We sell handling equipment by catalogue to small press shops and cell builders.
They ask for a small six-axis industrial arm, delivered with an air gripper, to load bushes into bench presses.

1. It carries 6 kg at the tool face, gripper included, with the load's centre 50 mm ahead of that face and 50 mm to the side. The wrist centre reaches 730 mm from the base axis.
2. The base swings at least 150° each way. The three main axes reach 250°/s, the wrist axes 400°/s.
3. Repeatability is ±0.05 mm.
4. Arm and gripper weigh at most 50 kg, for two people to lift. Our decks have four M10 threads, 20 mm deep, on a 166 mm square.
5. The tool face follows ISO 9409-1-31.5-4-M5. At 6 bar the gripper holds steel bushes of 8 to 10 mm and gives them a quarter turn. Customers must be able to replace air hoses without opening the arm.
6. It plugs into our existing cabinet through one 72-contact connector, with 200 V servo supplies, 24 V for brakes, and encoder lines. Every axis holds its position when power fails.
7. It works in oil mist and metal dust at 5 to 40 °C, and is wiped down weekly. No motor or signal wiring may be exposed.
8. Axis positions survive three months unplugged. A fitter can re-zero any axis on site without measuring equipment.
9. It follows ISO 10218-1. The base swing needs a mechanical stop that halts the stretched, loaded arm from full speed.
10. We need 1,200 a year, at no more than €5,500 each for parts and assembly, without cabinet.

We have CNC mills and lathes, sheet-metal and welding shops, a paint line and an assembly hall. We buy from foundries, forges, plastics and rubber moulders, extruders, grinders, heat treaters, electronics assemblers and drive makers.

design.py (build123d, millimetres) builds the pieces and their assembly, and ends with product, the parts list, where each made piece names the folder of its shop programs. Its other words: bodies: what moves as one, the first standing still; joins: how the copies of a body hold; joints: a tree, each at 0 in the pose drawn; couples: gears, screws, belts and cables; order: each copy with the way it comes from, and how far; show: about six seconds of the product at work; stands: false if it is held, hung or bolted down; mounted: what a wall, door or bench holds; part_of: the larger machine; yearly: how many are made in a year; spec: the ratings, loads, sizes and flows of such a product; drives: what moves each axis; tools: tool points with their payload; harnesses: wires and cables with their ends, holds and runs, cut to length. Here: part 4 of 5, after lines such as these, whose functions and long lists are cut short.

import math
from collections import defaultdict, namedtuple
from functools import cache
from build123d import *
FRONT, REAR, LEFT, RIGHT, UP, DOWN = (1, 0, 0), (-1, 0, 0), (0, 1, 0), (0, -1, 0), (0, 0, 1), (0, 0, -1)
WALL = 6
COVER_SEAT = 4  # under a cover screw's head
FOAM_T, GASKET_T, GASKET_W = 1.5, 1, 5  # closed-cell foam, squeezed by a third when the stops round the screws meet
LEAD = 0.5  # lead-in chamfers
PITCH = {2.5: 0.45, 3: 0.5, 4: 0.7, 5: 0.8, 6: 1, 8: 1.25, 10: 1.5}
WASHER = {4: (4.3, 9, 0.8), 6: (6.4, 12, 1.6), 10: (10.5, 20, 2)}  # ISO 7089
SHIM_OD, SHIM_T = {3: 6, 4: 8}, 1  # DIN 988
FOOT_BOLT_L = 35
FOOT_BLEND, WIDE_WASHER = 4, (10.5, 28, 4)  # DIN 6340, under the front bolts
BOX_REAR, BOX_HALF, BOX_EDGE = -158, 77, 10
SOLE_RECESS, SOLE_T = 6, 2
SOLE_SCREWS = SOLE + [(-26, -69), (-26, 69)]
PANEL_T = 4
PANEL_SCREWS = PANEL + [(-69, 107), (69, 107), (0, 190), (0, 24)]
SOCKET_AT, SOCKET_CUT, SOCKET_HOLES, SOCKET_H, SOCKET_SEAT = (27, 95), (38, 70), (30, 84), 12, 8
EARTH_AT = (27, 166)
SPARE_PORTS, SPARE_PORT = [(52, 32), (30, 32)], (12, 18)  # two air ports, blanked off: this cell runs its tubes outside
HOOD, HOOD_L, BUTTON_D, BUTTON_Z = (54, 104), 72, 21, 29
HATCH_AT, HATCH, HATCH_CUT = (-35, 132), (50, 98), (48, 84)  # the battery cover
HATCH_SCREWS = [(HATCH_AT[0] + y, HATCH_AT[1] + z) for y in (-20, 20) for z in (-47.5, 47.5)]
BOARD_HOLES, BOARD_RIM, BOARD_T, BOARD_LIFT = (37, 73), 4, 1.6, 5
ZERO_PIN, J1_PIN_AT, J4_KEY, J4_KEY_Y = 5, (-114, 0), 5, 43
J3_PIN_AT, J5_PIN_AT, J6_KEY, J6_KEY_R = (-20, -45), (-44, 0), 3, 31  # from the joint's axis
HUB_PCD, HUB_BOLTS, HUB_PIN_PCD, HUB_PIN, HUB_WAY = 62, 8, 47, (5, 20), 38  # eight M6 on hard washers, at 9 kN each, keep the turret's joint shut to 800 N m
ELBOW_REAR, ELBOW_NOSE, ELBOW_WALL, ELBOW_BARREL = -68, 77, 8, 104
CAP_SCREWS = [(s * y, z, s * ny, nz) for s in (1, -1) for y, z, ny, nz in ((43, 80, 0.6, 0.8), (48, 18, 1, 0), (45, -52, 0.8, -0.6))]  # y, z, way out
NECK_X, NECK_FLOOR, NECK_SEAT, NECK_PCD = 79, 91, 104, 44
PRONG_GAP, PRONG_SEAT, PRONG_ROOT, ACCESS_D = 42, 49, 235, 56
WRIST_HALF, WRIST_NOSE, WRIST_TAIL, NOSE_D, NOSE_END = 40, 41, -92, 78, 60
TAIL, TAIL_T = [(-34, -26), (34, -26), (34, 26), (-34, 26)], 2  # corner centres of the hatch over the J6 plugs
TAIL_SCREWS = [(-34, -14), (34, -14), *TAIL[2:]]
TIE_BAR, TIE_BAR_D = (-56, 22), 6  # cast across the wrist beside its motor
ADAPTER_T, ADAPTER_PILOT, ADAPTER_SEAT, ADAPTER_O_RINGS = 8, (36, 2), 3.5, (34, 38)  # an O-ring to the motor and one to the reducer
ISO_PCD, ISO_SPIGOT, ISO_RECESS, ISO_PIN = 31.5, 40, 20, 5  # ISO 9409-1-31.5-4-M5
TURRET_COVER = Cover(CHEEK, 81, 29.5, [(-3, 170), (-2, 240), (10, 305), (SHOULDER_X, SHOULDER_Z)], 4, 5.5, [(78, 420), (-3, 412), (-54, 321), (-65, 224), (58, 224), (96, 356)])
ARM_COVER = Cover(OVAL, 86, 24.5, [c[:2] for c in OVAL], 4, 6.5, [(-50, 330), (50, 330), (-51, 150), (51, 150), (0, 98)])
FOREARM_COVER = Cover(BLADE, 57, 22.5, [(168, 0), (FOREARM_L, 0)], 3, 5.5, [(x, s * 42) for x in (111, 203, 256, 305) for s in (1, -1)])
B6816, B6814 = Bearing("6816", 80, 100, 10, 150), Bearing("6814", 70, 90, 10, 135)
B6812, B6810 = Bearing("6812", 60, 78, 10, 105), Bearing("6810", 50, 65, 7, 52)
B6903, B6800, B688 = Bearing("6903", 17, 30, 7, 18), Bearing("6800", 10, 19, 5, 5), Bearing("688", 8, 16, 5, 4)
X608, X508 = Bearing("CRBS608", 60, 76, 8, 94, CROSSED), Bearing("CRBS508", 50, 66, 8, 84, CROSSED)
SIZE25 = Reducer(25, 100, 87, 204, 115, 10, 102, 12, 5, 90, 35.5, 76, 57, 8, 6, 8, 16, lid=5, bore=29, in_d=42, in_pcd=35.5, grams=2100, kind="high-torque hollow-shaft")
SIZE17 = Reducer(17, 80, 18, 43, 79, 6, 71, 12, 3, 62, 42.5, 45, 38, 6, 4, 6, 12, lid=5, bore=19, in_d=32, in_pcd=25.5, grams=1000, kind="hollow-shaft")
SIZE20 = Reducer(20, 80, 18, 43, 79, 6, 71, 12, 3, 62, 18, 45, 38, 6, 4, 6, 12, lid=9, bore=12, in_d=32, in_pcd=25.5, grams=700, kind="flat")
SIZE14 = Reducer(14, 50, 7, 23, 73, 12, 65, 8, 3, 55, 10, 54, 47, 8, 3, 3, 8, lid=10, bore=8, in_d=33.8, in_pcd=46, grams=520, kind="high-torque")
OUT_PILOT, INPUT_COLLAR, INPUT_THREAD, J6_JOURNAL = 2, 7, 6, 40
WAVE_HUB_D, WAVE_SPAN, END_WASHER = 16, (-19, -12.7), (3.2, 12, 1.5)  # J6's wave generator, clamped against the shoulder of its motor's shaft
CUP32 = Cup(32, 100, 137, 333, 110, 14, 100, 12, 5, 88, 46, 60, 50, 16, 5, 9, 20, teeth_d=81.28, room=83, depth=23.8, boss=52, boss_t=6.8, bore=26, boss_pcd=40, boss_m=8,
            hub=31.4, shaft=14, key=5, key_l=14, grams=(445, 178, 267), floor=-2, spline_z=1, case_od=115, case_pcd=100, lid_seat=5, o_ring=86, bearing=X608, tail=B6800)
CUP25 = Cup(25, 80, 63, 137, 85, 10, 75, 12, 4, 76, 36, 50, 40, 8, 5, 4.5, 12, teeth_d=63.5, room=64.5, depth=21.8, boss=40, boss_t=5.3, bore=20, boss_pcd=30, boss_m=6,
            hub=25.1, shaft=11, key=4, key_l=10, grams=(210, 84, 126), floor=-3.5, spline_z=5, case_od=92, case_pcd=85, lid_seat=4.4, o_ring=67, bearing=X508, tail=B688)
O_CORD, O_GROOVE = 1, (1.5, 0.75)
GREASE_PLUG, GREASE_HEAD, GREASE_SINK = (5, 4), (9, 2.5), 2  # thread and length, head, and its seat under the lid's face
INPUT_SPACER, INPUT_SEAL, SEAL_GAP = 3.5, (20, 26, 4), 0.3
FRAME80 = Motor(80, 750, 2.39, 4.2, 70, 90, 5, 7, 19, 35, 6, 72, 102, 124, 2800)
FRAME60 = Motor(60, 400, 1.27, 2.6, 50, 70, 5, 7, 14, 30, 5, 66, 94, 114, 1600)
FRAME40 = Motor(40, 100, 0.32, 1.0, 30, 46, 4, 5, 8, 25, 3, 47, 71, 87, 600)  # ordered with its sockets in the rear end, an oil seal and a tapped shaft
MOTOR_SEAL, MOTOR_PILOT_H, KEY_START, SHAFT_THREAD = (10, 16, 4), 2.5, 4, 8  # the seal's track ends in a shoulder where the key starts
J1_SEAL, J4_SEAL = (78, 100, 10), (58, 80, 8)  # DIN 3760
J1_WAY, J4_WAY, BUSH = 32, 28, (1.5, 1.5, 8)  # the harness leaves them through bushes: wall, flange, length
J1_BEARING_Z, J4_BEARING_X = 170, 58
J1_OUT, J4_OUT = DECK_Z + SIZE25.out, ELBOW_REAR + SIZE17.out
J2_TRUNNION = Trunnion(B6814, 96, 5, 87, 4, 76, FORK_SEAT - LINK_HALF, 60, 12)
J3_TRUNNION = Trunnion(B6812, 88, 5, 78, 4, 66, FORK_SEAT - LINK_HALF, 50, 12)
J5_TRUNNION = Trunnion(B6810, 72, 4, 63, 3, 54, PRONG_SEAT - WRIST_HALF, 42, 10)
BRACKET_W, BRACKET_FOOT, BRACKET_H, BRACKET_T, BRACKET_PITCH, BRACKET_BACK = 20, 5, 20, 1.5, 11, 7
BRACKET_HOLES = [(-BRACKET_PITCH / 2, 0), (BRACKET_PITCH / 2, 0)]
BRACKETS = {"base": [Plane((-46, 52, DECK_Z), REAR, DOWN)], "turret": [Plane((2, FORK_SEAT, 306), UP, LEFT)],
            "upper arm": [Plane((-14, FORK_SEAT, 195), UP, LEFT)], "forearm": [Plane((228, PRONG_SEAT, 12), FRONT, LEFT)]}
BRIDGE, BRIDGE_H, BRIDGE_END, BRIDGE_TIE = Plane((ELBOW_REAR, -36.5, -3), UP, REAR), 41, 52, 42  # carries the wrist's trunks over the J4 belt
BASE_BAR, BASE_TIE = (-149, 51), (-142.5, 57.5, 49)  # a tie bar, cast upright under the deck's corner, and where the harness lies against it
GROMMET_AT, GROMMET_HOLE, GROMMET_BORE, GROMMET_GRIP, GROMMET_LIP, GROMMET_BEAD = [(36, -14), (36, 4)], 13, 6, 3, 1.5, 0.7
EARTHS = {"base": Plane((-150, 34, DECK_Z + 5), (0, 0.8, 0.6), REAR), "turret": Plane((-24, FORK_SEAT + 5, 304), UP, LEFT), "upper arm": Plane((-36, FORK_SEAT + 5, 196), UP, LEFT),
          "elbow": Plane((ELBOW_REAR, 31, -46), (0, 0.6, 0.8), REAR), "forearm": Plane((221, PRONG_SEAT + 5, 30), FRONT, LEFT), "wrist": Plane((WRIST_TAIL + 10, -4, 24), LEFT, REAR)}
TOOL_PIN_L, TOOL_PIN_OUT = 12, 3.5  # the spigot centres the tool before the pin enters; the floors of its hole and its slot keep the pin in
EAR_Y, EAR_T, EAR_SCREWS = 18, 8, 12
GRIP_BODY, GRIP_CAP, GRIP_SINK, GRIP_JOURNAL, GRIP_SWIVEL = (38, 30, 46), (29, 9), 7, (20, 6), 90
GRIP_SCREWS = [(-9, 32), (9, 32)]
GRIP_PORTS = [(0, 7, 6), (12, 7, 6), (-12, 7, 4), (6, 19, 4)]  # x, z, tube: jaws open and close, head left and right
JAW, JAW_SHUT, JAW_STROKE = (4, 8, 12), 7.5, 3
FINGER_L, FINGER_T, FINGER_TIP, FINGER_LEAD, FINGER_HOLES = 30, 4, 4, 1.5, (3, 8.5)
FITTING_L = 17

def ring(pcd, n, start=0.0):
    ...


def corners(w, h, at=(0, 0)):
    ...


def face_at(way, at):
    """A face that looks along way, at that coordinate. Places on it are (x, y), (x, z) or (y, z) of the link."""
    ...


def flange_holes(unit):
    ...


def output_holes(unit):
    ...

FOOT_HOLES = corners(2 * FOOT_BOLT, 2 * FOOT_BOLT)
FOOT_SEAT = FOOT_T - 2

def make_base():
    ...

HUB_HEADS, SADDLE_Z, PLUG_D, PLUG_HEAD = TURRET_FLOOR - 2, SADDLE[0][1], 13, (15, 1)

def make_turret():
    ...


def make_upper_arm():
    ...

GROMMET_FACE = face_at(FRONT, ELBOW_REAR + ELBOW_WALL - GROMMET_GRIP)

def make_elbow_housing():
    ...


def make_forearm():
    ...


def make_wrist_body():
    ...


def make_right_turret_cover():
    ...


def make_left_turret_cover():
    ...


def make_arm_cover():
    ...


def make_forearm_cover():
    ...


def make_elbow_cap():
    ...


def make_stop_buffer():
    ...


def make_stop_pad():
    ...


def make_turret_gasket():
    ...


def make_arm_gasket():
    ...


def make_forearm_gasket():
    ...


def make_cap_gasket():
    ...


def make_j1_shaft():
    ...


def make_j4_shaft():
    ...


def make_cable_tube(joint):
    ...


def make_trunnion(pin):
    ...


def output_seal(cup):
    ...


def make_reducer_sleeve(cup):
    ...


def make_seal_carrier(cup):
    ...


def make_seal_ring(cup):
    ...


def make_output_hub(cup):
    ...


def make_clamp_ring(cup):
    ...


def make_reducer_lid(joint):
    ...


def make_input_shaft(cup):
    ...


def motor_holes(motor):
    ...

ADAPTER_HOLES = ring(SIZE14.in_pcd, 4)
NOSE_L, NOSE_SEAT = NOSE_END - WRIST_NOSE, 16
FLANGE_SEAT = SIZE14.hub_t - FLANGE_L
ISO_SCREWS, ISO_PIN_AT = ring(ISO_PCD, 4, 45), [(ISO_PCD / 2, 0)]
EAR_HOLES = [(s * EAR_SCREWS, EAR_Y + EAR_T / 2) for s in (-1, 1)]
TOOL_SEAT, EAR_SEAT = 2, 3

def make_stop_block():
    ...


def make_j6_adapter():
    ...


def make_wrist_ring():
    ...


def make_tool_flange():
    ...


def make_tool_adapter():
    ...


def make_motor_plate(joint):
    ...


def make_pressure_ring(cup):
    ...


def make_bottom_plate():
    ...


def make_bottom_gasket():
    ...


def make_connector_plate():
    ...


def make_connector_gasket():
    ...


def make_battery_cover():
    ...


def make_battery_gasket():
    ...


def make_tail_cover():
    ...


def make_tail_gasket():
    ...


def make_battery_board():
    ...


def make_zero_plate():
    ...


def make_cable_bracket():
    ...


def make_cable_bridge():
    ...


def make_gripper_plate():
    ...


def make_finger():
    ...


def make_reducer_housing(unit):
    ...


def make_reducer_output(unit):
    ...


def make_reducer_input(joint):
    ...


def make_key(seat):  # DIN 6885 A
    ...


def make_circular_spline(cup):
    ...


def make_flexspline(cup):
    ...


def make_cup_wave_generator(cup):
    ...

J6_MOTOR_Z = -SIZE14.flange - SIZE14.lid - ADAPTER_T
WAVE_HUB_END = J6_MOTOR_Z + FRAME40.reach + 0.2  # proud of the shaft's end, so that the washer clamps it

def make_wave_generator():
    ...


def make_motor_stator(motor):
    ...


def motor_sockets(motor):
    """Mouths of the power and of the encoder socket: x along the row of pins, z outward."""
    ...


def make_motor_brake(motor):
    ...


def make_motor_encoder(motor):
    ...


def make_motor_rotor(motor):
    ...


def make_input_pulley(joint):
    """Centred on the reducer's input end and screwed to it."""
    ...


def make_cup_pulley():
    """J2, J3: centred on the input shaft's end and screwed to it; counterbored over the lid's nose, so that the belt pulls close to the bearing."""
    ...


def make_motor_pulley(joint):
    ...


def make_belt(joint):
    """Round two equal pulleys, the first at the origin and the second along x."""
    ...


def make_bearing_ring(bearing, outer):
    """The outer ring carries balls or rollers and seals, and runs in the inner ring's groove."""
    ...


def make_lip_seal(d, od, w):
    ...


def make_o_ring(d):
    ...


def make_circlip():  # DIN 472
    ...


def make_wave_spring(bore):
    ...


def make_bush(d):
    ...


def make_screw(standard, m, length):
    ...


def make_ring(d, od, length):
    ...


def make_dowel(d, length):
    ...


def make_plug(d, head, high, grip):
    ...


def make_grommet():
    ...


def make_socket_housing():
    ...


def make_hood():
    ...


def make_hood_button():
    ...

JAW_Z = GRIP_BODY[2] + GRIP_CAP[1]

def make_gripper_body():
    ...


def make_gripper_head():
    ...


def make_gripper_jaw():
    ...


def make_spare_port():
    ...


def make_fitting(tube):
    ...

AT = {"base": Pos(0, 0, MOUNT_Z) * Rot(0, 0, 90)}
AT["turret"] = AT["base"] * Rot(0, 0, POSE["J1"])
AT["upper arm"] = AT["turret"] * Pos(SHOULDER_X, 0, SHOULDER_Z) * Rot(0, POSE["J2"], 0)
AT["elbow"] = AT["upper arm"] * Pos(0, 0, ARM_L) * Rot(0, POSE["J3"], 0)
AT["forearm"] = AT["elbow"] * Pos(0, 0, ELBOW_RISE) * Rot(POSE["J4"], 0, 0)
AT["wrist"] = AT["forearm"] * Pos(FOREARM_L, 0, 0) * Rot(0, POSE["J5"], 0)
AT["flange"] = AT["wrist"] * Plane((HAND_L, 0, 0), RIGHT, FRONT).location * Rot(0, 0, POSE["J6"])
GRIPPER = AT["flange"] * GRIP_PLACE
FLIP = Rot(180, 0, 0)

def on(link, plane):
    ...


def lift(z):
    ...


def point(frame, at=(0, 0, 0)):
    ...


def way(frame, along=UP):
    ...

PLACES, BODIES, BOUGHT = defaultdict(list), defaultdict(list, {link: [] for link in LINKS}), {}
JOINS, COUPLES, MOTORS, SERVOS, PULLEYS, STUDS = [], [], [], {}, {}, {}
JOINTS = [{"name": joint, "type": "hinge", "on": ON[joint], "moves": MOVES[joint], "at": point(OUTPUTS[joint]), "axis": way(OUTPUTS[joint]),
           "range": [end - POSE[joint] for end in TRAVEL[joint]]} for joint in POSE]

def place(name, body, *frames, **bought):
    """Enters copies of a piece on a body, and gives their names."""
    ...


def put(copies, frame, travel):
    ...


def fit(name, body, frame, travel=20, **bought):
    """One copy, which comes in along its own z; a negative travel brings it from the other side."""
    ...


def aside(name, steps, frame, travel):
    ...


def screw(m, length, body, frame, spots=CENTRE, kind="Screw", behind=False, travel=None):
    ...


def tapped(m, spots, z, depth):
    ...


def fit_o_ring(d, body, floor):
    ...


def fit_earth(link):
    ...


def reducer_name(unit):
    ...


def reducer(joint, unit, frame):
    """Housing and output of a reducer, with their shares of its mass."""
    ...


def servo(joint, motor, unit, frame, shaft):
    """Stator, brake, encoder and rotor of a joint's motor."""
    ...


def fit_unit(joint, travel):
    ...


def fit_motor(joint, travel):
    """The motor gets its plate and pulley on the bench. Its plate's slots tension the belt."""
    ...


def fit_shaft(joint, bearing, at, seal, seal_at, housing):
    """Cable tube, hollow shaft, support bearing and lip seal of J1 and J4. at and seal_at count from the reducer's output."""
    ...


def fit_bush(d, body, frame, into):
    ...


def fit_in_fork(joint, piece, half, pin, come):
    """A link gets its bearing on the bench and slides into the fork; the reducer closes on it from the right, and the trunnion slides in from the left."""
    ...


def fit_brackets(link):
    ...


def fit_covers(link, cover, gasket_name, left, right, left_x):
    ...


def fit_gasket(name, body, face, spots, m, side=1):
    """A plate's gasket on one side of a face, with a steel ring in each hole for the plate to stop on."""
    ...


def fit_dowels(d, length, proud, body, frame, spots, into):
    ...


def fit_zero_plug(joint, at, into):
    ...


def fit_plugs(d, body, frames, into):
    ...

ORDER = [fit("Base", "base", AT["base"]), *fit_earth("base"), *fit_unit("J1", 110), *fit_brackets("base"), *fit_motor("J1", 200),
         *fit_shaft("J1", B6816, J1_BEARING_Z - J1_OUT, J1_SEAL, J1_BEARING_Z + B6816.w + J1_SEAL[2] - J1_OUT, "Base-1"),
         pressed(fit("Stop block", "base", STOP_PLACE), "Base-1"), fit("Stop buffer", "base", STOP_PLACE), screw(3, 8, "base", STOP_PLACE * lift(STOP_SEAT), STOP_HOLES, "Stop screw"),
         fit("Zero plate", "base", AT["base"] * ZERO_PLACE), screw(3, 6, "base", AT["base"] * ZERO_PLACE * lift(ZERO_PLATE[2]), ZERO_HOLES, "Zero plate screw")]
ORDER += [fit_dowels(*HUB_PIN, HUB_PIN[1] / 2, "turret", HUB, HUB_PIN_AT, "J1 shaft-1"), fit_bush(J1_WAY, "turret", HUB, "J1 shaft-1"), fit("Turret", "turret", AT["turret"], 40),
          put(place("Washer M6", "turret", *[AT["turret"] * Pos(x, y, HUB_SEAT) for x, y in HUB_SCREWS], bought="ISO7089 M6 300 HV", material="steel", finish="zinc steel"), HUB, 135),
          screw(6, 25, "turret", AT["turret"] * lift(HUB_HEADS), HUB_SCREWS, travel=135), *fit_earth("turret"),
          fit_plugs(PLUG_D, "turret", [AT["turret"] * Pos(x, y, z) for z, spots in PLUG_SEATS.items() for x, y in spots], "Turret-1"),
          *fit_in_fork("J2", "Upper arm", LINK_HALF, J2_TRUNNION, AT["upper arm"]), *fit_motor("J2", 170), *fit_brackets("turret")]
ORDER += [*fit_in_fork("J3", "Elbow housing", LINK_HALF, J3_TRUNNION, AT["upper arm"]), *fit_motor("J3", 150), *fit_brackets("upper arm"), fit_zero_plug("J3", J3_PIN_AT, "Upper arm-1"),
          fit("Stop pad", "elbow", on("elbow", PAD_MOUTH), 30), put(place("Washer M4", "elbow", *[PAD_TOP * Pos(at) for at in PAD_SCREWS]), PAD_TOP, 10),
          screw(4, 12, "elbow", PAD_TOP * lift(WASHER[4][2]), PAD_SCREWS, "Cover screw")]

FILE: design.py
NECK, TAIL_FACE = on("forearm", face_at(FRONT, NECK_SEAT)), on("wrist", Plane((WRIST_TAIL, 0, 0), RIGHT, REAR))
GROMMETS = place("Grommet", "elbow", *[on("elbow", GROMMET_FACE) * Pos(at) * FLIP for at in GROMMET_AT], material="rubber", finish="black rubber",
                 bought=f"slit rubber strain-relief grommet with retaining bead, for a {GROMMET_HOLE} mm hole in a {GROMMET_GRIP} mm wall, bore {GROMMET_BORE}")
# The arm's two harnesses go in while the elbow is empty, and the grommets are closed round them. The J4 motor is plugged outside the elbow and slid in.
BEFORE_ARM_HARNESS = ORDER[-1]["put"][-1]
ORDER += [put(GROMMETS, on("elbow", GROMMET_FACE) * FLIP, 8), *fit_unit("J4", 70),
          *fit_shaft("J4", B6812, J4_BEARING_X - J4_OUT, J4_SEAL, ELBOW_NOSE - LEAD - J4_OUT, "Elbow housing-1"), *fit_motor("J4", 120),
          fit("Cable bridge", "elbow", on("elbow", BRIDGE), 40), screw(3, 6, "elbow", on("elbow", BRIDGE) * lift(BRACKET_T), BRACKET_HOLES),
          put(place("Forearm", "forearm", AT["forearm"]), NECK, 30), screw(5, 25, "forearm", NECK, ring(NECK_PCD, 6)), fit_bush(J4_WAY, "forearm", NECK, "Forearm-1"),
          *fit_earth("forearm"), fit_plugs(ACCESS_D, "forearm", [on("forearm", face_at(FRONT, PRONG_ROOT))], "Forearm-1")]
ORDER += [*fit_in_fork("J5", "Wrist body", WRIST_HALF, J5_TRUNNION, NECK), *fit_motor("J5", 120), *fit_brackets("forearm"), fit_zero_plug("J5", J5_PIN_AT, "Forearm-1")]
JOINS += [[grommet, "Elbow housing-1", "snap"] for grommet in GROMMETS]

NOSE = on("wrist", face_at(FRONT, WRIST_NOSE))
J6_SEAT, J6_BACK = NOSE * lift(SIZE14.flange), NOSE * lift(-SIZE14.lid)
J6_MOTOR, WAVE_END = J6_SEAT * lift(J6_MOTOR_Z), J6_SEAT * lift(WAVE_HUB_END)
J6_INPUT = [fit("J6 adapter", "wrist", J6_BACK), fit_o_ring(ADAPTER_O_RINGS[0], "wrist", J6_MOTOR * lift(O_GROOVE[1]) * FLIP), servo("J6", FRAME40, SIZE14, J6_MOTOR, J6_MOTOR),
            screw(4, 12, "wrist", J6_MOTOR * lift(-FRAME40.flange), motor_holes(FRAME40), behind=True),
            fit("Reducer 14 wave generator", "J6 rotor", J6_SEAT, 30, bought=reducer_name(SIZE14), material="steel", finish="steel", grams=round(0.06 * SIZE14.grams)),
            fit("End washer", "J6 rotor", WAVE_END, bought="shaft end washer {} x {} x {}, steel".format(*END_WASHER), material="steel", finish="steel"),
            screw(3, 8, "J6 rotor", WAVE_END * lift(END_WASHER[2])), fit_o_ring(ADAPTER_O_RINGS[1], "wrist", J6_BACK * lift(-O_GROOVE[1]))]
ORDER += [*aside("J6 drive", [put(reducer("J6", SIZE14, J6_SEAT), NOSE, 25), *aside("J6 motor with wave generator", J6_INPUT, NOSE * FLIP, 30),
                              screw(3, 8, "wrist", J6_BACK * lift(-ADAPTER_SEAT), ADAPTER_HOLES, behind=True)], NOSE, 120),
          fit("Wrist ring", "wrist", NOSE, 30), screw(3, 25, "wrist", NOSE * lift(NOSE_SEAT), flange_holes(SIZE14)),
          *aside("tool flange", [fit("Tool flange", "flange", AT["flange"]),  # its pin is pressed in on the bench, which spares J6's bearing
                                 fit_dowels(ISO_PIN, TOOL_PIN_L, TOOL_PIN_OUT, "flange", AT["flange"], ISO_PIN_AT, "Tool flange-1")], AT["flange"], 20),
          screw(3, SIZE14.out_screw, "flange", AT["flange"] * lift(FLANGE_SEAT), output_holes(SIZE14))]
BOUGHT["Reducer 14 housing"]["threads"] = tapped(3, ADAPTER_HOLES, -SIZE14.flange - SIZE14.lid, INPUT_THREAD)
COUPLES.append({"follows": "J6 rotor", "drive": "J6", "ratio": -SIZE14.ratio, "between": ["Reducer 14 wave generator-1", "Reducer 14 output-1"], "unit": True})

# The wrist's two harnesses are threaded from the elbow through J4 and J5; J6 is plugged through the wrist's tail.
BEFORE_WRIST_HARNESS, TAIL_WAY = ORDER[-1]["put"][-1], [way(TAIL_FACE, (0, 0, 6)), way(AT["wrist"], (0, 0, 70))]
TAIL_GASKET, TAIL_RINGS = fit_gasket("Tail gasket", "wrist", TAIL_FACE, TAIL_SCREWS, 3)
ORDER += [{"put": TAIL_GASKET["put"], "path": TAIL_WAY}, TAIL_RINGS, {"put": place("Tail cover", "wrist", TAIL_FACE * lift(GASKET_T)), "path": TAIL_WAY},
          screw(3, 8, "wrist", TAIL_FACE * lift(GASKET_T + TAIL_T), TAIL_SCREWS, "Button screw")]

# The base harness, the connector plate with its socket, and then the covers. Paint is masked under the earth screws, and under the stop rings, which bond the plates to the base.
BEFORE_BASE_HARNESS = ORDER[-1]["put"][-1]
BACK = on("base", face_at(FRONT, BOX_REAR - GASKET_T - PANEL_T))
SOCKET, HATCH_FACE, BOARD = BACK * Pos(SOCKET_AT) * Rot(0, 180, 0), BACK * lift(-GASKET_T - PANEL_T), BACK * Pos(*HATCH_AT, BOARD_LIFT - GASKET_T)
SOLE_FACE = AT["base"] * lift(SOLE_RECESS - GASKET_T - SOLE_T)
HOOD_SOLD = {"bought": "Han-Yellock 60 connector set: bulkhead housing, hood with push-button lock and gland, 72 crimp contacts, 250 V 10 A"}
CAP_FACE = on("elbow", Plane((ELBOW_REAR, 0, 0), RIGHT, REAR))
ORDER += [*fit_gasket("Connector gasket", "base", on("base", face_at(FRONT, BOX_REAR)), PANEL_SCREWS, 4, -1),
          *aside("connector plate", [fit("Connector plate", "base", BACK), fit("Washer M4", "base", BACK * Pos(*EARTH_AT, PANEL_T)),
                                     screw(4, 5, "base", BACK * lift(PANEL_T + WASHER[4][2]), [EARTH_AT], "Earth screw"),
                                     put(place("Spare air port", "base", *[BACK * Pos(at) * FLIP for at in SPARE_PORTS], bought="push-in fitting M5 for 6 mm tube, with blanking plug",
                                               material="brass", finish="nickel", grams=8, threads=[{"male": True, "d": 5, "pitch": PITCH[5], "from": [0, 0, 0], "to": [0, 0, -PANEL_T]}]),
                                         SOCKET, 8)], SOCKET, 30),
          fit("Connector socket", "base", SOCKET, material="zinc", finish="dark grey paint", grams=260, **HOOD_SOLD),
          screw(4, 12, "base", SOCKET * lift(SOCKET_SEAT), corners(*SOCKET_HOLES)), *fit_gasket("Battery gasket", "base", BACK, HATCH_SCREWS, 3, -1),
          *aside("battery", [fit("Battery cover", "base", HATCH_FACE),
                             put(place("Board spacer", "base", *[BOARD * Pos(x, y, -BOARD_LIFT) for x, y in corners(*BOARD_HOLES)],
                                       bought=f"round spacer M3 x {BOARD_LIFT}, bore 3.2, outside 6, nylon", material="PA6", finish="white plastic"), BOARD, 10),
                             fit("Battery board", "base", BOARD), screw(3, 10, "base", BOARD * lift(BOARD_T), corners(*BOARD_HOLES))], SOCKET, 40),
          screw(3, 8, "base", HATCH_FACE, HATCH_SCREWS, behind=True),
          *fit_gasket("Bottom gasket", "base", AT["base"] * lift(SOLE_RECESS), SOLE_SCREWS, 4, -1), fit("Bottom plate", "base", SOLE_FACE, -20),
          screw(4, 10, "base", SOLE_FACE, SOLE_SCREWS, "Button screw", behind=True), screw(4, 12, "base", BACK, PANEL_SCREWS, behind=True),
          *fit_covers("turret", TURRET_COVER, "Turret gasket", "Left turret cover", "Right turret cover", REAR),
          *fit_covers("upper arm", ARM_COVER, "Arm gasket", "Arm cover", "Arm cover", REAR),
          fit("Cap gasket", "elbow", CAP_FACE, 50), fit("Elbow cap", "elbow", CAP_FACE * lift(GASKET_T), 60),
          screw(4, 12, "elbow", CAP_FACE * lift(GASKET_T + COVER_SEAT), CAP_SCREWS, "Cover screw"),
          *fit_covers("forearm", FOREARM_COVER, "Forearm gasket", "Forearm cover", "Forearm cover", FRONT)]

# On site: gripper, foot bolts and the controller's cable.
GRIP_SOLD = {"bought": "pneumatic rotary finger cylinder (swivel gripper), 16 mm bore, 6 mm stroke, 40 N and 0.3 N m at 6 bar", "finish": "grey paint"}
JAWS = {"left jaw": GRIPPER, "right jaw": GRIPPER * Rot(0, 0, 180)}
PORT_FACE = GRIPPER * face_at(RIGHT, -GRIP_BODY[1] / 2).location
PORT_THREADS = [{"male": False, "d": 5, "pitch": PITCH[5], "from": [x, -GRIP_BODY[1] / 2, z], "to": [x, 5 - GRIP_BODY[1] / 2, z]} for x, z, _ in GRIP_PORTS]
ORDER += [*aside("tool adapter", [fit("Tool adapter", "flange", AT["flange"]), put(place("Gripper plate", "flange", on("flange", face_at(RIGHT, EAR_Y + EAR_T))), AT["flange"], 20),
                                  screw(4, 12, "flange", AT["flange"] * lift(EAR_SEAT), EAR_HOLES, behind=True)], AT["flange"], 20),
          screw(5, 12, "flange", AT["flange"] * lift(TOOL_SEAT), ISO_SCREWS),
          put(place("Gripper body", "flange", GRIPPER, grams=150, material="aluminium", threads=PORT_THREADS, **GRIP_SOLD)
              + place("Gripper head", "swivel", GRIPPER, grams=25, material="aluminium", **GRIP_SOLD)
              + [place("Gripper jaw", jaw, frame, grams=8, material="steel", **GRIP_SOLD)[0] for jaw, frame in JAWS.items()], PORT_FACE, 40),
          screw(4, 30, "flange", PORT_FACE * lift(-GRIP_SINK), GRIP_SCREWS),
          *[fit(f"Air fitting {tube}", "flange", PORT_FACE * Pos(x, z), 8, bought=f"push-in fitting M5 for {tube} mm tube, hexagon socket", material="brass", finish="nickel", grams=tube,
                threads=[{"male": True, "d": 5, "pitch": PITCH[5], "from": [0, 0, 0], "to": [0, 0, -4]}]) for x, z, tube in GRIP_PORTS]]
JOINTS.append({"name": "swivel", "type": "hinge", "on": "flange", "moves": "swivel", "at": point(GRIPPER, (0, 0, GRIP_BODY[2])), "axis": way(GRIPPER), "range": [0, GRIP_SWIVEL]})
MOTORS.append({"joint": "swivel", "by": ["Gripper body-1", "Gripper head-1"], "rated": 0.3, "peak": 0.35, "speed": 450})
for jaw, frame in JAWS.items():
    tab = frame * Pos(JAW_SHUT, 0, JAW_Z + 1) * Plane.YZ.location
    ORDER += [put(place("Finger", jaw, tab * Rot(0, 180, 0)), frame, 20), screw(2.5, 8, jaw, tab * lift(JAW[0]), [(0, z) for z in FINGER_HOLES])]
    JOINTS.append({"name": jaw, "type": "slide", "on": "swivel", "moves": jaw, "at": point(frame, (0, 0, JAW_Z - 4)), "axis": way(frame, FRONT), "range": [0, JAW_STROKE]})
    MOTORS.append({"joint": jaw, "by": ["Gripper body-1", BODIES[jaw][0]], "rated": 40, "peak": 45, "speed": 100, "with": "swivel"})  # the piston rod passes through the swivel
FOOT_FACE = AT["base"] * lift(FOOT_SEAT)
for x, y in FOOT_HOLES:  # washer and bolt come in from the side, under the turret's skirt
    name, sold, size = ("Wide washer M10", "hardened washer DIN 6340 M10", WIDE_WASHER) if x > 0 else ("Washer M10", "ISO7089 M10", WASHER[10])
    washer = place(name, "base", FOOT_FACE * Pos(x, y), bought=sold, material="steel", finish="zinc steel")
    bolt = screw(10, FOOT_BOLT_L, "base", FOOT_FACE * lift(size[2]), [(x, y)])["put"]
    ORDER += [{"put": copy, "path": [[0, 0, 40], way(FOOT_FACE, (0, y, 0))]} for copy in (washer, bolt)]
ORDER += [put(place("Connector hood", "base", SOCKET, material="zinc", finish="dark grey paint", grams=480, **HOOD_SOLD)
              + place("Hood button", "base", *[SOCKET * Plane((0, s * (HOOD[1] / 2 + 1), BUTTON_Z), FRONT, (0, s, 0)).location for s in (-1, 1)],
                      material="PA6", finish="#e8a013 plastic", grams=2, **HOOD_SOLD), SOCKET, 30)]
BOUGHT["Screw M10x35"]["hosted"] = True


# ================================================================ harness and air tubes
# The controller stands in its own cabinet, and its stop button cuts the six amplifiers and the brake supply. Through the base connector come:
#   motor rails   200 V three-phase from each axis' amplifier: J1, J2 4.2 A (13 peak), J3 2.6 A (8 peak), J4 to J6 1 A (3 peak); wires U, V, W, PE
#   brake rail    24 V DC, 0.4 A an axis, from each amplifier's brake output; wires BK+, BK-
#   encoder rail  5 V DC, 0.15 A an axis, with the RS-485 pair to each amplifier's encoder input; wires 5V, 0V, and a cable with SD+, SD- and its screen
#   back-up rail  3.6 V, 0.1 mA an axis, from the battery board in the base; wires BAT1 to BAT6, GND
#   earth         each motor's PE, and an AWG18 lead across every joint to each casting's earth screw: 0.07 ohm at the wrist
# Their fuses are in the cabinet. The gripper's valves are in the cell; its air comes through four tubes on the outside.
# Each trunk has a loose braided sleeve. Each RS-485 link is a screened twisted pair from socket to encoder. Its screen has a contact of its own in every plug,
# and is earthed at both ends: on the motor's frame by pin 7 of the encoder, and on the connector plate by a drain from the socket.
MOTOR_WIRE = {750: 20, 400: 22, 100: 24}  # AWG
POWER_PINS = [("U", "red"), ("V", "white"), ("W", "black"), ("PE", "green-yellow"), ("BK+", "orange"), ("BK-", "grey")]
SUPPLY_PINS, BACKUP_PINS = [(1, "5V", "red"), (2, "0V", "black")], [(5, "BAT{}", "violet"), (6, "GND", "brown")]
DATA_PINS, DATA_CABLE = [(3, "SD+", "blue"), (4, "SD-", "white"), (7, "screen", "green")], {"kind": "2x0.14 screened twisted pair robot cable, thin-wall PTFE", "d": 2.2}
SLEEVES = {"power": "braid", "signal": "grey braid"}
# Plug pairs under the base's deck and under the elbow's cap part the wiring into base, arm and wrist, so that the J1 and J4 belts come off over free ends.
# An encoder's capacitor keeps its count while a pair is open. For each trunk: the housing, where its halves meet, and the way of its rows.
Pair = namedtuple("Pair", "link onward axes power signal")
PAIRS = {"A": Pair("base", FRONT, ("J2", "J3"), ("Micro-Fit 2x7", (-102, 36, 19), UP), ("DF11 2x7", (-102, 62, 25), UP)),
         "B": Pair("base", FRONT, ("J4", "J5", "J6"), ("Micro-Fit 2x9", (-102, 46, 26), UP), ("DF11 2x11", (-102, 55, 25), UP)),
         "C": Pair("elbow", REAR, ("J5", "J6"), ("Micro-Fit 2x7", (-88, *GROMMET_AT[0]), UP), ("DF11 2x7", (-86, *GROMMET_AT[1]), LEFT))}


def path(link, *points):
    return [point(AT[link], p) for p in points]


def hold(link, at, along, **how):
    return {"at": point(AT[link], at), "along": way(AT[link], Vector(along).normalized()), **how}


def wire(net, start, end, awg, colour, amps=0):
    return [net, start, end, f"AWG{awg} PTFE flex {colour}", amps]


def power(*via):
    return {"via": list(via), "cover": SLEEVES["power"]}


def signal(*via):
    return {"via": list(via), "cover": SLEEVES["signal"]}


def legs(joint, trunk, source, pin):
    """From a pin in the base to a pin of a motor's plug: the two ends of the lead in each harness on its way."""
    last, ways = (f"{joint} power", len(POWER_PINS)) if trunk == "power" else (f"{joint} encoder", DATA_PINS[-1][0])
    between = [f"{trunk} {name} {half}.{ways * pair.axes.index(joint) + pin}" for name, pair in PAIRS.items() if joint in pair.axes for half in ("socket", "plug")]
    stops = [source, *between, f"{last}.{pin}"]
    return zip(stops[::2], stops[1::2])


# Every harness is finished and tested on the bench, the socket's inserts too. Those of arm and wrist are threaded outward, with their plugs on. The earth rings have barrels for two wires.
ENDS = {"base": {"on": "Connector hood-1", "drawn": "Connector socket-1", "by": "heavy-duty 72", "amps": 10, "at": point(SOCKET, (0, 0, SOCKET_H - 3)), "out": way(SOCKET, DOWN)},
        "plate earth": {"on": "Earth screw M4x5-1", "by": "ring M4", "at": point(BACK, (*EARTH_AT, PANEL_T)), "out": way(AT["base"], DOWN), "row": way(BACK)},
        "drains": {"by": "splice", "at": point(AT["base"], (-152, 20, 152)), "along": way(AT["base"], DOWN)},
        "battery": {"board": "Battery board-1", "ref": "J1"},
        **{f"{link} earth": {"on": STUDS[link], "by": "ring M4", "at": point(on(link, seat)), "out": way(on(link, seat), FRONT), "row": way(on(link, seat))} for link, seat in EARTHS.items()}}
for name, pair in PAIRS.items():
    for trunk, (housing, at, row) in zip(SLEEVES, (pair.power, pair.signal)):
        for half, side in (("socket", -1), ("plug", 1)):
            frame = AT[pair.link]
            ENDS[f"{trunk} {name} {half}"] = {"by": housing, "body": pair.link, "at": point(frame, at), "out": way(frame, Vector(pair.onward) * side), "row": way(frame, row)}
EARTH_LEADS = [("base.61", "base earth.1"), ("base.62", "plate earth.1"), ("base earth.1", "power A socket.13"), ("power A plug.13", "turret earth.1"), ("turret earth.1", "upper arm earth.1"),
               ("upper arm earth.1", "elbow earth.1"), ("elbow earth.1", "power C socket.13"), ("power C plug.13", "forearm earth.1"), ("forearm earth.1", "wrist earth.1"), ("drains.1", "plate earth.1")]

WIRES, CABLES = [wire("PE", start, end, 18, "green-yellow") for start, end in EARTH_LEADS], []
for axis, (joint, (motor, frame, parts)) in enumerate(SERVOS.items()):
    plugs = f"{joint} power", f"{joint} encoder"
    for end, copy, plug, mouth in zip(plugs, (parts[3 if motor is FRAME40 else 2], parts[3]), ("Micro-Fit 2x3", "JST GH 7"), motor_sockets(motor)):
        ENDS[end] = {"on": copy, "by": plug, "at": point(frame * mouth.location), "out": way(frame * mouth.location), "row": way(frame * mouth.location, FRONT),
                     "keyed": "each branch reaches one motor only"}
    for pin, (net, colour) in enumerate(POWER_PINS, 1):
        awg, amps = (26, 0.4) if net.startswith("BK") else (MOTOR_WIRE[motor.watts], 0 if net == "PE" else motor.amps)
        WIRES += [wire(f"{joint} {net}", *leg, awg, colour, amps) for leg in legs(joint, "power", f"base.{10 * axis + pin}", pin)]
    WIRES += [wire(f"{joint} {net}", *leg, 26, colour, 0.15) for pin, net, colour in SUPPLY_PINS for leg in legs(joint, "signal", f"base.{10 * axis + 6 + pin}", pin)]
    WIRES += [wire(net.format(axis + 1), *leg, 28, colour, 0.001) for k, (pin, net, colour) in enumerate(BACKUP_PINS, 1) for leg in legs(joint, "signal", f"battery.{2 * axis + k}", pin)]
    screen = f"base.{63 + axis}"
    WIRES.append(wire(f"{joint} screen>PE", screen, "drains.1", 26, "green"))
    for cores in zip(*[legs(joint, "signal", screen if net == "screen" else f"base.{10 * axis + 6 + pin}", pin) for pin, net, _ in DATA_PINS]):
        start, end = [stop.split(".")[0] for stop in cores[0]]
        CABLES.append({**DATA_CABLE, "from": start, "to": end,
                       "cores": [[f"{joint} {net}", *[stop.split(".")[1] for stop in leg], colour, 0 if net == "screen" else 0.02] for leg, (_, net, colour) in zip(cores, DATA_PINS)]})

# Both trunks are held on every link. Each lead passes its link's tie before it turns back to its plug, so that no plug takes a joint's twist; J4's are tied to their motor.
# The trunks lie on the two sides of each bracket, with cloth tape under the ties
HOLDS = {"socket fork": hold("base", (-148, 29, 120), UP), "base fork": hold("base", (-141, 61, 112), DOWN), "J1 fork": hold("base", (-111, 59, 124), UP),
         "deck": hold("base", BASE_TIE, DOWN, tie="Base-1"), "J3 tape": hold("upper arm", (0, 48.2, 162), REAR, by="tape", on=SERVOS["J3"][2][3])}
for number, (link, frame, sizes) in enumerate(zip(BRACKETS, PLACES["Cable bracket"], ((8, 8), (7.5, 7.5), (6.5, 7), (5, 5.5))), 1):
    for trunk, y in zip(SLEEVES, (BRACKET_BACK - sizes[0] / 2 - 0.5, BRACKET_BACK + BRACKET_T + sizes[1] / 2 + 0.5)):
        HOLDS[f"{link} {trunk}"] = {"tie": f"Cable bracket-{number}", "at": point(frame, (0, y, BRACKET_H - 4)), "along": way(frame, FRONT)}
for trunk, grommet, at, side in zip(SLEEVES, GROMMETS, GROMMET_AT, (1, -1)):
    HOLDS[f"elbow {trunk}"] = hold("elbow", (GROMMET_FACE.origin.X + GROMMET_GRIP / 2, *at), REAR, by=grommet, after=grommet)
    HOLDS[f"J4 {trunk} fork"] = hold("elbow", (-38, *at), REAR)
    HOLDS[f"J4 {trunk} tie"] = hold("elbow", (-9, 14.7 + 2 * side, -8.3 - 2 * side), FRONT, tie=SERVOS["J4"][2][2], after="@J4 motor")
    HOLDS[f"bridge {trunk}"] = hold("elbow", BRIDGE.from_local_coords((-6.5 * side, BRIDGE_TIE, BRIDGE_H + 3)), RIGHT, tie="Cable bridge-1")
    HOLDS[f"wrist {trunk}"] = hold("wrist", (TIE_BAR[0], TIE_BAR[1] + TIE_BAR_D / 2 + 2.5, 12 * side), (-0.5, 0, side), tie="Wrist body-1")

# The loop behind the socket lets the connector plate stand 100 mm off.
BASE_RUNS = [["base", 39.5, "socket fork", 130, *path("base", (-147, 30, 150), (-144, 45, 173), (-141, 61, 152)), "base fork", 63.5, "deck"],
             ["socket fork", 40, "plate earth"], ["socket fork", 35, "drains"],
             ["socket fork", 125, *path("base", (-146, 24, 100), (-148, 8, 82), (-154, -12, 70), (-154, -31, 73)), "battery"],
             ["base fork", 48, *path("base", (-149, 57, 88)), "base earth"],
             ["base fork", 64, *path("base", (-137, 61, 100), (-126, 61, 95), (-114, 60, 104)), "J1 fork"],
             power("J1 fork", 44, *path("base", (-106, 57, 146)), "J1 power"),
             signal("J1 fork", 70, *path("base", (-112, 63, 155), (-103, 57, 171)), "J1 encoder"),
             power("deck", 59, *path("base", (-139, 49, 30), (-126, 39, 21)), "power A socket"),
             power("deck", 48, *path("base", (-135, 52, 32)), "power B socket"),
             signal("deck", 51, *path("base", (-135, 60, 31)), "signal A socket"),
             signal("deck", 50, *path("base", (-135, 56, 31)), "signal B socket")]
ARM_POWER_RUNS = [power("power A plug", 61, "base power"), power("power B plug", 55, "base power"),
                  # through J1
                  power("base power", 465, *path("base", (-15, 54, 36), (10, 51, 22), (16, 34, 14), (4, 13, 15), (-4, 0, 34), (-4, 0, 110)),
                        *path("turret", (-2, 3, 188), (8, 12, 213), (14, 32, 222), (13, 58, 234), (6, 77, 258), (4, 83, 284)), "turret power"),
                  power("turret power", 172, *path("turret", (4, 87, 320), (4, 96, 324), (6, 100, 312), (14, 94, 285), (36, 70, 268), (52, 50, 266), (48, 28, 263)), "J2 power"),
                  ["turret power", 56, *path("turret", (2, 84, 320), (-10, 80, 328), (-22, 75, 324)), "turret earth"],
                  # through J2
                  power("turret power", 338, *path("turret", (7, 87, 338), (23, 83, 365), (35, 60, 378)),
                        *path("upper arm", (-3, 32, 12), (2, 22, 48), (10, 38, 92), (12, 62, 122), (-3, 79, 154)), "upper arm power"),
                  power("upper arm power", 155, *path("upper arm", (-11, 87, 209), (-13, 96, 212), (-16, 99, 200), (-22, 88, 175), (-38, 58, 155), (-46, 32, 146)), "J3 power"),
                  ["upper arm power", 54, *path("upper arm", (-13, 84, 211), (-23, 80, 219), (-34, 75, 215)), "upper arm earth"],
                  # through J3
                  power("upper arm power", 227, *path("upper arm", (-13, 88, 250), (-13, 90, 298), (-7, 80, 329), (-4, 60, 338)), *path("elbow", (-8, 42, -6)),
                        "J4 power fork", 23.5, "elbow power", 18.5, "power C socket"),
                  power("J4 power fork", 68, *path("elbow", (-48, 34, -13), (-51, 26, -12), (-38, 22, -10)), "J4 power tie", 63, *path("elbow", (18, 18, -12), (34, 16, -17), (37, 9, -22)), "J4 power"),
                  ["elbow power", 43, *path("elbow", (-75, 38, -17), (-78, 42, -25), (-72, 42, -31)), "elbow earth"]]
ARM_SIGNAL_RUNS = [signal("signal A plug", 58, "base signal"), signal("signal B plug", 59, "base signal"),
                   # through J1
                   signal("base signal", 490, *path("base", (-15, 64, 36), (18, 60, 20), (26, 36, 13), (12, 13, 15), (4, 0, 34), (4, 0, 110)),
                          *path("turret", (5, -2, 188), (14, 6, 213), (26, 28, 224), (26, 55, 236), (17, 76, 260), (14, 83, 284)), "turret signal"),
                   signal("turret signal", 142, *path("turret", (17, 85, 320), (29, 86, 328), (42, 85, 316), (44, 82, 292), (46, 66, 272), (42, 50, 264)), "J2 encoder"),
                   # through J2
                   signal("turret signal", 338, *path("turret", (17, 87, 335), (32, 82, 359), (43, 60, 371)),
                          *path("upper arm", (7, 30, 8), (13, 20, 48), (21, 38, 92), (23, 62, 122), (8, 79, 154)), "upper arm signal"),
                   signal("upper arm signal", 128, *path("upper arm", (1, 84, 209), (13, 84, 216), (27, 79, 204), (28, 65, 180), (17, 52, 165)), "J3 tape",
                          76, *path("upper arm", (-34, 48, 162), (-47, 42, 151)), "J3 encoder"),
                   # through J3
                   signal("upper arm signal", 235, *path("upper arm", (-1, 88, 250), (0, 92, 298), (3, 83, 332), (4, 60, 344)), *path("elbow", (-4, 41, 5)),
                          "J4 signal fork", 23.5, "elbow signal", 20.5, "signal C socket"),
                   signal("J4 signal fork", 76, *path("elbow", (-48, 32, 4), (-52, 21, 2), (-39, 9, 1)), "J4 signal tie", 73, *path("elbow", (18, 13, -5), (35, 4, -12), (33, -6, -21)), "J4 encoder")]
WRIST_POWER_RUNS = [power("power C plug", 42, *path("elbow", (-109, 29, -13)), "bridge power"),
                    # through J4
                    power("bridge power", 470, *path("elbow", (-113, -16, -6), (-112, -33, 14), (-111, -25, 37), (-106, -5, 43), (-88, 0, 43), (0, 0, 43)),
                          *path("forearm", (104, 0, 3), (136, 18, 8), (156, 50, 17), (190, 64, 15)), "forearm power"),
                    power("forearm power", 104, *path("forearm", (240, 67, 9), (243, 69, 17), (232, 70, 21), (205, 68, 18), (183, 60, 4)), "J5 power"),
                    ["forearm power", 52, *path("forearm", (242, 63, 10), (249, 59, 20), (243, 56, 29)), "forearm earth"],
                    # through J5
                    power("forearm power", 218, *path("forearm", (275, 66, 10), (318, 69, 10), (344, 62, 5)), *path("wrist", (0, 42, 4), (-12, 27, 4), (-40, 26, 3)), "wrist power"),
                    power("wrist power", 60, *path("wrist", (-65, 26, 20), (-82, 17, 13), (-84, 4, 8)), "J6 power"),
                    ["wrist power", 44, *path("wrist", (-64, 26, 22), (-80, 20, 24)), "wrist earth"]]
WRIST_SIGNAL_RUNS = [signal("signal C plug", 44, *path("elbow", (-106, 30, 4)), "bridge signal"),
                     # through J4
                     signal("bridge signal", 472, *path("elbow", (-112, -13, 5), (-113, -25, 18), (-115, -19, 32), (-107, -3, 37), (-88, 0, 37), (0, 0, 37)),
                            *path("forearm", (104, 0, -3), (138, 14, -6), (156, 48, -14), (190, 64, -10)), "forearm signal"),
                     signal("forearm signal", 135, *path("forearm", (241, 64, -2), (250, 62, -14), (238, 61, -27), (212, 62, -23), (190, 57, -11)), "J5 encoder"),
                     # through J5
                     signal("forearm signal", 215, *path("forearm", (275, 66, -2), (318, 69, -4), (341, 62, -4)), *path("wrist", (0, 42, -4), (-12, 27, -4), (-38, 26, -2)), "wrist signal"),
                     signal("wrist signal", 73, *path("wrist", (-68, 27, -22), (-84, 18, -20), (-83, 4, -11)), "J6 encoder")]
LOOMS = {"Base harness": (BEFORE_BASE_HARNESS, BASE_RUNS), "Arm power harness": (BEFORE_ARM_HARNESS, ARM_POWER_RUNS), "Arm signal harness": (BEFORE_ARM_HARNESS, ARM_SIGNAL_RUNS),
         "Wrist power harness": (BEFORE_WRIST_HARNESS, WRIST_POWER_RUNS), "Wrist signal harness": (BEFORE_WRIST_HARNESS, WRIST_SIGNAL_RUNS)}
OWNER = {stop: name for name, (_, runs) in LOOMS.items() for run in runs for stop in (run["via"] if isinstance(run, dict) else run) if isinstance(stop, str)}
for plug in [end for end in ENDS if end.endswith("plug")]:
    socket = plug.replace("plug", "socket")
    ENDS[plug]["mates"], ENDS[socket]["mates"] = f"{OWNER[socket]}.{socket}", f"{OWNER[plug]}.{plug}"


def harness(name, after, runs):
    """The runs, with the ends, holds, wires and cables that belong to them."""
    ends, holds = [{stop: how for stop, how in stops.items() if OWNER[stop] == name} for stops in (ENDS, HOLDS)]
    return {"name": name, "after": after, "ends": ends, "holds": holds, "runs": runs,
            "wires": [lead for lead in WIRES if lead[1].split(".")[0] in ends], "cables": [cable for cable in CABLES if cable["from"] in ends]}


# The tubes are tied to the lug on the left cheek. At the elbow and on the forearm "glue" is a tie on a stick-on mount
# Each loop is cut for its joints' whole range
AIR_PORTS = dict(zip(("open", "close", "turn left", "turn right"), GRIP_PORTS))
AIR = {"name": "Air tubes",
       "ends": {"valves": {"by": "open", "at": point(AT["base"], (-265, 380, 150)), "out": way(AT["base"], (0.6, -0.78, 0))},
                **{name: {"on": f"Air fitting {tube}-{k % 2 + 1}", "by": "fitting", "at": point(PORT_FACE, (x, z, FITTING_L)), "out": way(PORT_FACE)}
                   for k, (name, (x, z, tube)) in enumerate(AIR_PORTS.items())}},
       "holds": {"shoulder": hold("turret", (-24, 72, 431), (0.4, 0.1, 1), tie="Turret-1"),
                 "elbow": hold("upper arm", (-54, 76, 375), (0.55, -0.1, 0.83), by="glue", on="Upper arm-1"),
                 "forearm": hold("forearm", (278, 84, 24), (1, 0, -0.4), by="glue", on="Forearm cover-1")},
       "runs": [{"via": ["valves", 795, *path("base", (-215, 315, 100), (-160, 240, 25), (-118, 170, 85)), *path("turret", (-82, 122, 212), (-75, 98, 320), (-50, 82, 387)), "shoulder",
                         495, *path("upper arm", (-104, 98, 70), (-142, 134, 102), (-168, 164, 130), (-176, 176, 166), (-162, 164, 213), (-118, 122, 287)), "elbow",
                         570, *path("elbow", (-38, 75, 120), (20, 90, 168), (73, 102, 192), (143, 112, 190), (204, 106, 143), (236, 98, 91)), "forearm"], "cover": "white ties"},
                *[["forearm", length, *path("forearm", (333, 88, 12), (420, 104, 18), (480, 140, 16), (512, 160, 0), (505, 140, -18), (466, 92, -18)), name]
                  for name, length in zip(AIR_PORTS, (495, 489, 450, 455))]],
       "cables": [{"kind": "PU hose 6x4 blue" if tube == 6 else "PU hose 4x2.5 clear", "d": tube, "from": "valves", "to": name} for name, (_, _, tube) in AIR_PORTS.items()]}
HARNESSES = [*[harness(name, *loom) for name, loom in LOOMS.items()], AIR]


# ================================================================ assembly
def copies(name, piece):
    return [at * piece for at in PLACES[name]]


if __name__ == "__main__":
    assembly = Compound(children=[
        *copies("Base", make_base()),  # Base
        *copies("Cable bracket", make_cable_bracket()),  # Cable bracket
        *copies("J1 motor plate", make_motor_plate("J1")),  # J1 motor plate
        *copies("J1 shaft", make_j1_shaft()),  # J1 shaft
        *copies("J1 cable tube", make_cable_tube("J1")),  # J1 cable tube
        *copies("Stop block", make_stop_block()),  # Stop block
        *copies("Stop buffer", make_stop_buffer()),  # Stop buffer
        *copies("Zero plate", make_zero_plate()),  # Zero plate
        *copies("Turret", make_turret()),  # Turret
        *copies("J2 trunnion", make_trunnion(J2_TRUNNION)),  # J2 trunnion
        *copies("Upper arm", make_upper_arm()),  # Upper arm
        *copies("J2 reducer sleeve", make_reducer_sleeve(CUP32)),  # J2 reducer sleeve
        *copies("J2 output hub", make_output_hub(CUP32)),  # J2 output hub
        *copies("J2 clamp ring", make_clamp_ring(CUP32)),  # J2 clamp ring
        *copies("J2 seal ring", make_seal_ring(CUP32)),  # J2 seal ring
        *copies("J2 seal carrier", make_seal_carrier(CUP32)),  # J2 seal carrier
        *copies("J2 input shaft", make_input_shaft(CUP32)),  # J2 input shaft
        *copies("J2 reducer lid", make_reducer_lid("J2")),  # J2 reducer lid
        *copies("J2 pressure ring", make_pressure_ring(CUP32)),  # J2 pressure ring
        *copies("J2 motor plate", make_motor_plate("J2")),  # J2 motor plate
        *copies("J3 trunnion", make_trunnion(J3_TRUNNION)),  # J3 trunnion
        *copies("Elbow housing", make_elbow_housing()),  # Elbow housing
        *copies("J3 reducer sleeve", make_reducer_sleeve(CUP25)),  # J3 reducer sleeve
        *copies("J3 output hub", make_output_hub(CUP25)),  # J3 output hub
        *copies("J3 clamp ring", make_clamp_ring(CUP25)),  # J3 clamp ring
        *copies("J3 seal ring", make_seal_ring(CUP25)),  # J3 seal ring
        *copies("J3 seal carrier", make_seal_carrier(CUP25)),  # J3 seal carrier
        *copies("J3 input shaft", make_input_shaft(CUP25)),  # J3 input shaft
        *copies("J3 reducer lid", make_reducer_lid("J3")),  # J3 reducer lid
        *copies("J3 pressure ring", make_pressure_ring(CUP25)),  # J3 pressure ring
        *copies("J3 motor plate", make_motor_plate("J3")),  # J3 motor plate
        *copies("Stop pad", make_stop_pad()),  # Stop pad
        *copies("Tail gasket", make_tail_gasket()),  # Tail gasket
        *copies("Tail cover", make_tail_cover()),  # Tail cover
        *copies("Wrist motor plate", make_motor_plate("J4")),  # Wrist motor plate
        *copies("J4 shaft", make_j4_shaft()),  # J4 shaft
        *copies("J4 cable tube", make_cable_tube("J4")),  # J4 cable tube
        *copies("Cable bridge", make_cable_bridge()),  # Cable bridge
        *copies("Forearm", make_forearm()),  # Forearm
        *copies("J5 trunnion", make_trunnion(J5_TRUNNION)),  # J5 trunnion
        *copies("Wrist body", make_wrist_body()),  # Wrist body
        *copies("J6 adapter", make_j6_adapter()),  # J6 adapter
        *copies("Wrist ring", make_wrist_ring()),  # Wrist ring
        *copies("Tool flange", make_tool_flange()),  # Tool flange
        *copies("Connector gasket", make_connector_gasket()),  # Connector gasket
        *copies("Connector plate", make_connector_plate()),  # Connector plate
        *copies("Battery gasket", make_battery_gasket()),  # Battery gasket
        *copies("Battery cover", make_battery_cover()),  # Battery cover
        *copies("Battery board", make_battery_board()),  # Battery board
        *copies("Bottom gasket", make_bottom_gasket()),  # Bottom gasket
        *copies("Bottom plate", make_bottom_plate()),  # Bottom plate
        *copies("Turret gasket", make_turret_gasket()),  # Turret gasket
        *copies("Left turret cover", make_left_turret_cover()),  # Left turret cover
        *copies("Right turret cover", make_right_turret_cover()),  # Right turret cover
        *copies("Arm gasket", make_arm_gasket()),  # Arm gasket
        *copies("Arm cover", make_arm_cover()),  # Arm cover
        *copies("Cap gasket", make_cap_gasket()),  # Cap gasket
        *copies("Elbow cap", make_elbow_cap()),  # Elbow cap
        *copies("Forearm gasket", make_forearm_gasket()),  # Forearm gasket
        *copies("Forearm cover", make_forearm_cover()),  # Forearm cover
        *copies("Tool adapter", make_tool_adapter()),  # Tool adapter
        *copies("Gripper plate", make_gripper_plate()),  # Gripper plate
        *copies("Finger", make_finger()),  # Finger
        *copies("Reducer 25 housing", make_reducer_housing(SIZE25)),  # Reducer 25 housing
        *copies("Reducer 25 output", make_reducer_output(SIZE25)),  # Reducer 25 output
        *copies("Reducer 25 wave generator", make_reducer_input("J1")),  # Reducer 25 wave generator
        *copies("Input pulley 5M", make_input_pulley("J1")),  # Input pulley 5M
        *copies("Motor pulley 19", make_motor_pulley("J1")),  # Motor pulley 19
        *copies("J1 belt", make_belt("J1")),  # J1 belt
        *copies("Motor 750 W stator", make_motor_stator(FRAME80)),  # Motor 750 W stator
        *copies("Motor 750 W rotor", make_motor_rotor(FRAME80)),  # Motor 750 W rotor
        *copies("Motor 750 W brake", make_motor_brake(FRAME80)),  # Motor 750 W brake
        *copies("Motor 750 W encoder", make_motor_encoder(FRAME80)),  # Motor 750 W encoder
        *copies("Washer M4", make_ring(*WASHER[4])),  # Washer M4
        *copies("Bearing 6816 outer ring", make_bearing_ring(B6816, outer=True)),  # Bearing 6816 outer ring
        *copies("Bearing 6816 inner ring", make_bearing_ring(B6816, outer=False)),  # Bearing 6816 inner ring
        *copies("J1 lip seal", make_lip_seal(*J1_SEAL)),  # J1 lip seal
        *copies("Dowel 5x20", make_dowel(*HUB_PIN)),  # Dowel 5x20
        *copies("Washer M6", make_ring(*WASHER[6])),  # Washer M6
        *copies("Plug 13", make_plug(PLUG_D, *PLUG_HEAD, WALL - 1)),  # Plug 13
        *copies("Plug 5", make_plug(ZERO_PIN, ZERO_PIN + 3, 1.5, WALL)),  # Plug 5
        *copies("Bearing 6814 outer ring", make_bearing_ring(B6814, outer=True)),  # Bearing 6814 outer ring
        *copies("Bearing 6814 inner ring", make_bearing_ring(B6814, outer=False)),  # Bearing 6814 inner ring
        *copies("Bearing 6812 outer ring", make_bearing_ring(B6812, outer=True)),  # Bearing 6812 outer ring
        *copies("Bearing 6812 inner ring", make_bearing_ring(B6812, outer=False)),  # Bearing 6812 inner ring
        *copies("Cup set 32 flexspline", make_flexspline(CUP32)),  # Cup set 32 flexspline
        *copies("Bearing 6800 outer ring", make_bearing_ring(B6800, outer=True)),  # Bearing 6800 outer ring
        *copies("Bearing 6800 inner ring", make_bearing_ring(B6800, outer=False)),  # Bearing 6800 inner ring
        *copies("Bearing 6903 outer ring", make_bearing_ring(B6903, outer=True)),  # Bearing 6903 outer ring
        *copies("Bearing 6903 inner ring", make_bearing_ring(B6903, outer=False)),  # Bearing 6903 inner ring
        *copies("Bearing 688 outer ring", make_bearing_ring(B688, outer=True)),  # Bearing 688 outer ring
        *copies("Bearing 688 inner ring", make_bearing_ring(B688, outer=False)),  # Bearing 688 inner ring
        *copies("Bearing CRBS608 outer ring", make_bearing_ring(X608, outer=True)),  # Bearing CRBS608 outer ring
        *copies("Bearing CRBS608 inner ring", make_bearing_ring(X608, outer=False)),  # Bearing CRBS608 inner ring
        *copies("Bearing CRBS508 outer ring", make_bearing_ring(X508, outer=True)),  # Bearing CRBS508 outer ring
        *copies("Bearing CRBS508 inner ring", make_bearing_ring(X508, outer=False)),  # Bearing CRBS508 inner ring
        *copies("J2 lip seal", make_lip_seal(*output_seal(CUP32))),  # J2 lip seal
        *copies("J3 lip seal", make_lip_seal(*output_seal(CUP25))),  # J3 lip seal
        *copies("Input lip seal", make_lip_seal(*INPUT_SEAL)),  # Input lip seal
        *copies("O-ring 86", make_o_ring(CUP32.o_ring)),  # O-ring 86
        *copies("O-ring 76", make_o_ring(X608.od)),  # O-ring 76
        *copies("O-ring 67", make_o_ring(CUP25.o_ring)),  # O-ring 67
        *copies("O-ring 66", make_o_ring(X508.od)),  # O-ring 66
        *copies("O-ring 38", make_o_ring(ADAPTER_O_RINGS[1])),  # O-ring 38
        *copies("O-ring 34", make_o_ring(ADAPTER_O_RINGS[0])),  # O-ring 34
        *copies("O-ring 5", make_o_ring(GREASE_PLUG[0])),  # O-ring 5
        *copies("Wave spring 19", make_wave_spring(B6800.od)),  # Wave spring 19
        *copies("Wave spring 16", make_wave_spring(B688.od)),  # Wave spring 16
        *copies("Circlip", make_circlip()),  # Circlip
        *copies("Cup pulley", make_cup_pulley()),  # Cup pulley
        *copies("Spacer 17", make_ring(17.1, 20, INPUT_SPACER)),  # Spacer 17
        *copies("Spacer 10", make_ring(10.1, 13, SHIM_T)),  # Spacer 10
        *copies("Spacer 8", make_ring(8.1, 11, SHIM_T)),  # Spacer 8
        *copies("Key 5x14", make_key(CUP32)),  # Key 5x14
        *copies("Cup set 32 wave generator", make_cup_wave_generator(CUP32)),  # Cup set 32 wave generator
        *copies("Cup set 32 circular spline", make_circular_spline(CUP32)),  # Cup set 32 circular spline
        *copies("J2 belt", make_belt("J2")),  # J2 belt
        *copies("Bearing 6810 outer ring", make_bearing_ring(B6810, outer=True)),  # Bearing 6810 outer ring
        *copies("Bearing 6810 inner ring", make_bearing_ring(B6810, outer=False)),  # Bearing 6810 inner ring
        *copies("Cup set 25 flexspline", make_flexspline(CUP25)),  # Cup set 25 flexspline
        *copies("Key 4x10", make_key(CUP25)),  # Key 4x10
        *copies("Cup set 25 wave generator", make_cup_wave_generator(CUP25)),  # Cup set 25 wave generator
        *copies("Cup set 25 circular spline", make_circular_spline(CUP25)),  # Cup set 25 circular spline
        *copies("Motor pulley 14", make_motor_pulley("J3")),  # Motor pulley 14
        *copies("J3 belt", make_belt("J3")),  # J3 belt
        *copies("Motor 400 W stator", make_motor_stator(FRAME60)),  # Motor 400 W stator
        *copies("Motor 400 W rotor", make_motor_rotor(FRAME60)),  # Motor 400 W rotor
        *copies("Motor 400 W brake", make_motor_brake(FRAME60)),  # Motor 400 W brake
        *copies("Motor 400 W encoder", make_motor_encoder(FRAME60)),  # Motor 400 W encoder
        *copies("Shim ring 3", make_ring(3.1, SHIM_OD[3], SHIM_T)),  # Shim ring 3
        *copies("Reducer 17 housing", make_reducer_housing(SIZE17)),  # Reducer 17 housing
        *copies("Reducer 17 output", make_reducer_output(SIZE17)),  # Reducer 17 output
        *copies("Reducer 17 wave generator", make_reducer_input("J4")),  # Reducer 17 wave generator
        *copies("Input pulley 3M", make_input_pulley("J4")),  # Input pulley 3M
        *copies("Motor pulley 8", make_motor_pulley("J4")),  # Motor pulley 8
        *copies("J4 belt", make_belt("J4")),  # J4 belt
        *copies("Motor 100 W stator", make_motor_stator(FRAME40)),  # Motor 100 W stator
        *copies("Motor 100 W rotor", make_motor_rotor(FRAME40)),  # Motor 100 W rotor
        *copies("Motor 100 W brake", make_motor_brake(FRAME40)),  # Motor 100 W brake
        *copies("Motor 100 W encoder", make_motor_encoder(FRAME40)),  # Motor 100 W encoder
        *copies("Motor 100 W oil seal", make_lip_seal(*MOTOR_SEAL)),  # Motor 100 W oil seal
        *copies("Grommet", make_grommet()),  # Grommet
        *copies("J4 lip seal", make_lip_seal(*J4_SEAL)),  # J4 lip seal
        *copies("Plug 56", make_plug(ACCESS_D, ACCESS_D + 6, 1.5, WALL)),  # Plug 56
        *copies("Cable bush 32", make_bush(J1_WAY)),  # Cable bush 32
        *copies("Cable bush 28", make_bush(J4_WAY)),  # Cable bush 28
        *copies("Reducer 20 housing", make_reducer_housing(SIZE20)),  # Reducer 20 housing
        *copies("Reducer 20 output", make_reducer_output(SIZE20)),  # Reducer 20 output
        *copies("Reducer 20 wave generator", make_reducer_input("J5")),  # Reducer 20 wave generator
        *copies("J5 belt", make_belt("J5")),  # J5 belt

        *copies("Reducer 14 wave generator", make_wave_generator()),  # Reducer 14 wave generator
        *copies("End washer", make_ring(*END_WASHER)),  # End washer
        *copies("Reducer 14 housing", make_reducer_housing(SIZE14)),  # Reducer 14 housing
        *copies("Reducer 14 output", make_reducer_output(SIZE14)),  # Reducer 14 output
        *copies("Shim ring 4", make_ring(4.1, SHIM_OD[4], SHIM_T)),  # Shim ring 4
        *copies("Connector socket", make_socket_housing()),  # Connector socket
        *copies("Spare air port", make_spare_port()),  # Spare air port
        *copies("Board spacer", make_ring(3.2, 6, BOARD_LIFT)),  # Board spacer
        *copies("Dowel 5x12", make_dowel(ISO_PIN, TOOL_PIN_L)),  # Dowel 5x12
        *copies("Gripper body", make_gripper_body()),  # Gripper body
        *copies("Gripper head", make_gripper_head()),  # Gripper head
        *copies("Gripper jaw", make_gripper_jaw()),  # Gripper jaw
        *copies("Air fitting 6", make_fitting(6)),  # Air fitting 6
        *copies("Air fitting 4", make_fitting(4)),  # Air fitting 4
        *copies("Washer M10", make_ring(*WASHER[10])),  # Washer M10
        *copies("Wide washer M10", make_ring(*WIDE_WASHER)),  # Wide washer M10
        *copies("Connector hood", make_hood()),  # Connector hood
        *copies("Hood button", make_hood_button()),  # Hood button
        *copies("Zero plate screw M3x6", make_screw("ISO7380", 3, 6)),  # Zero plate screw M3x6
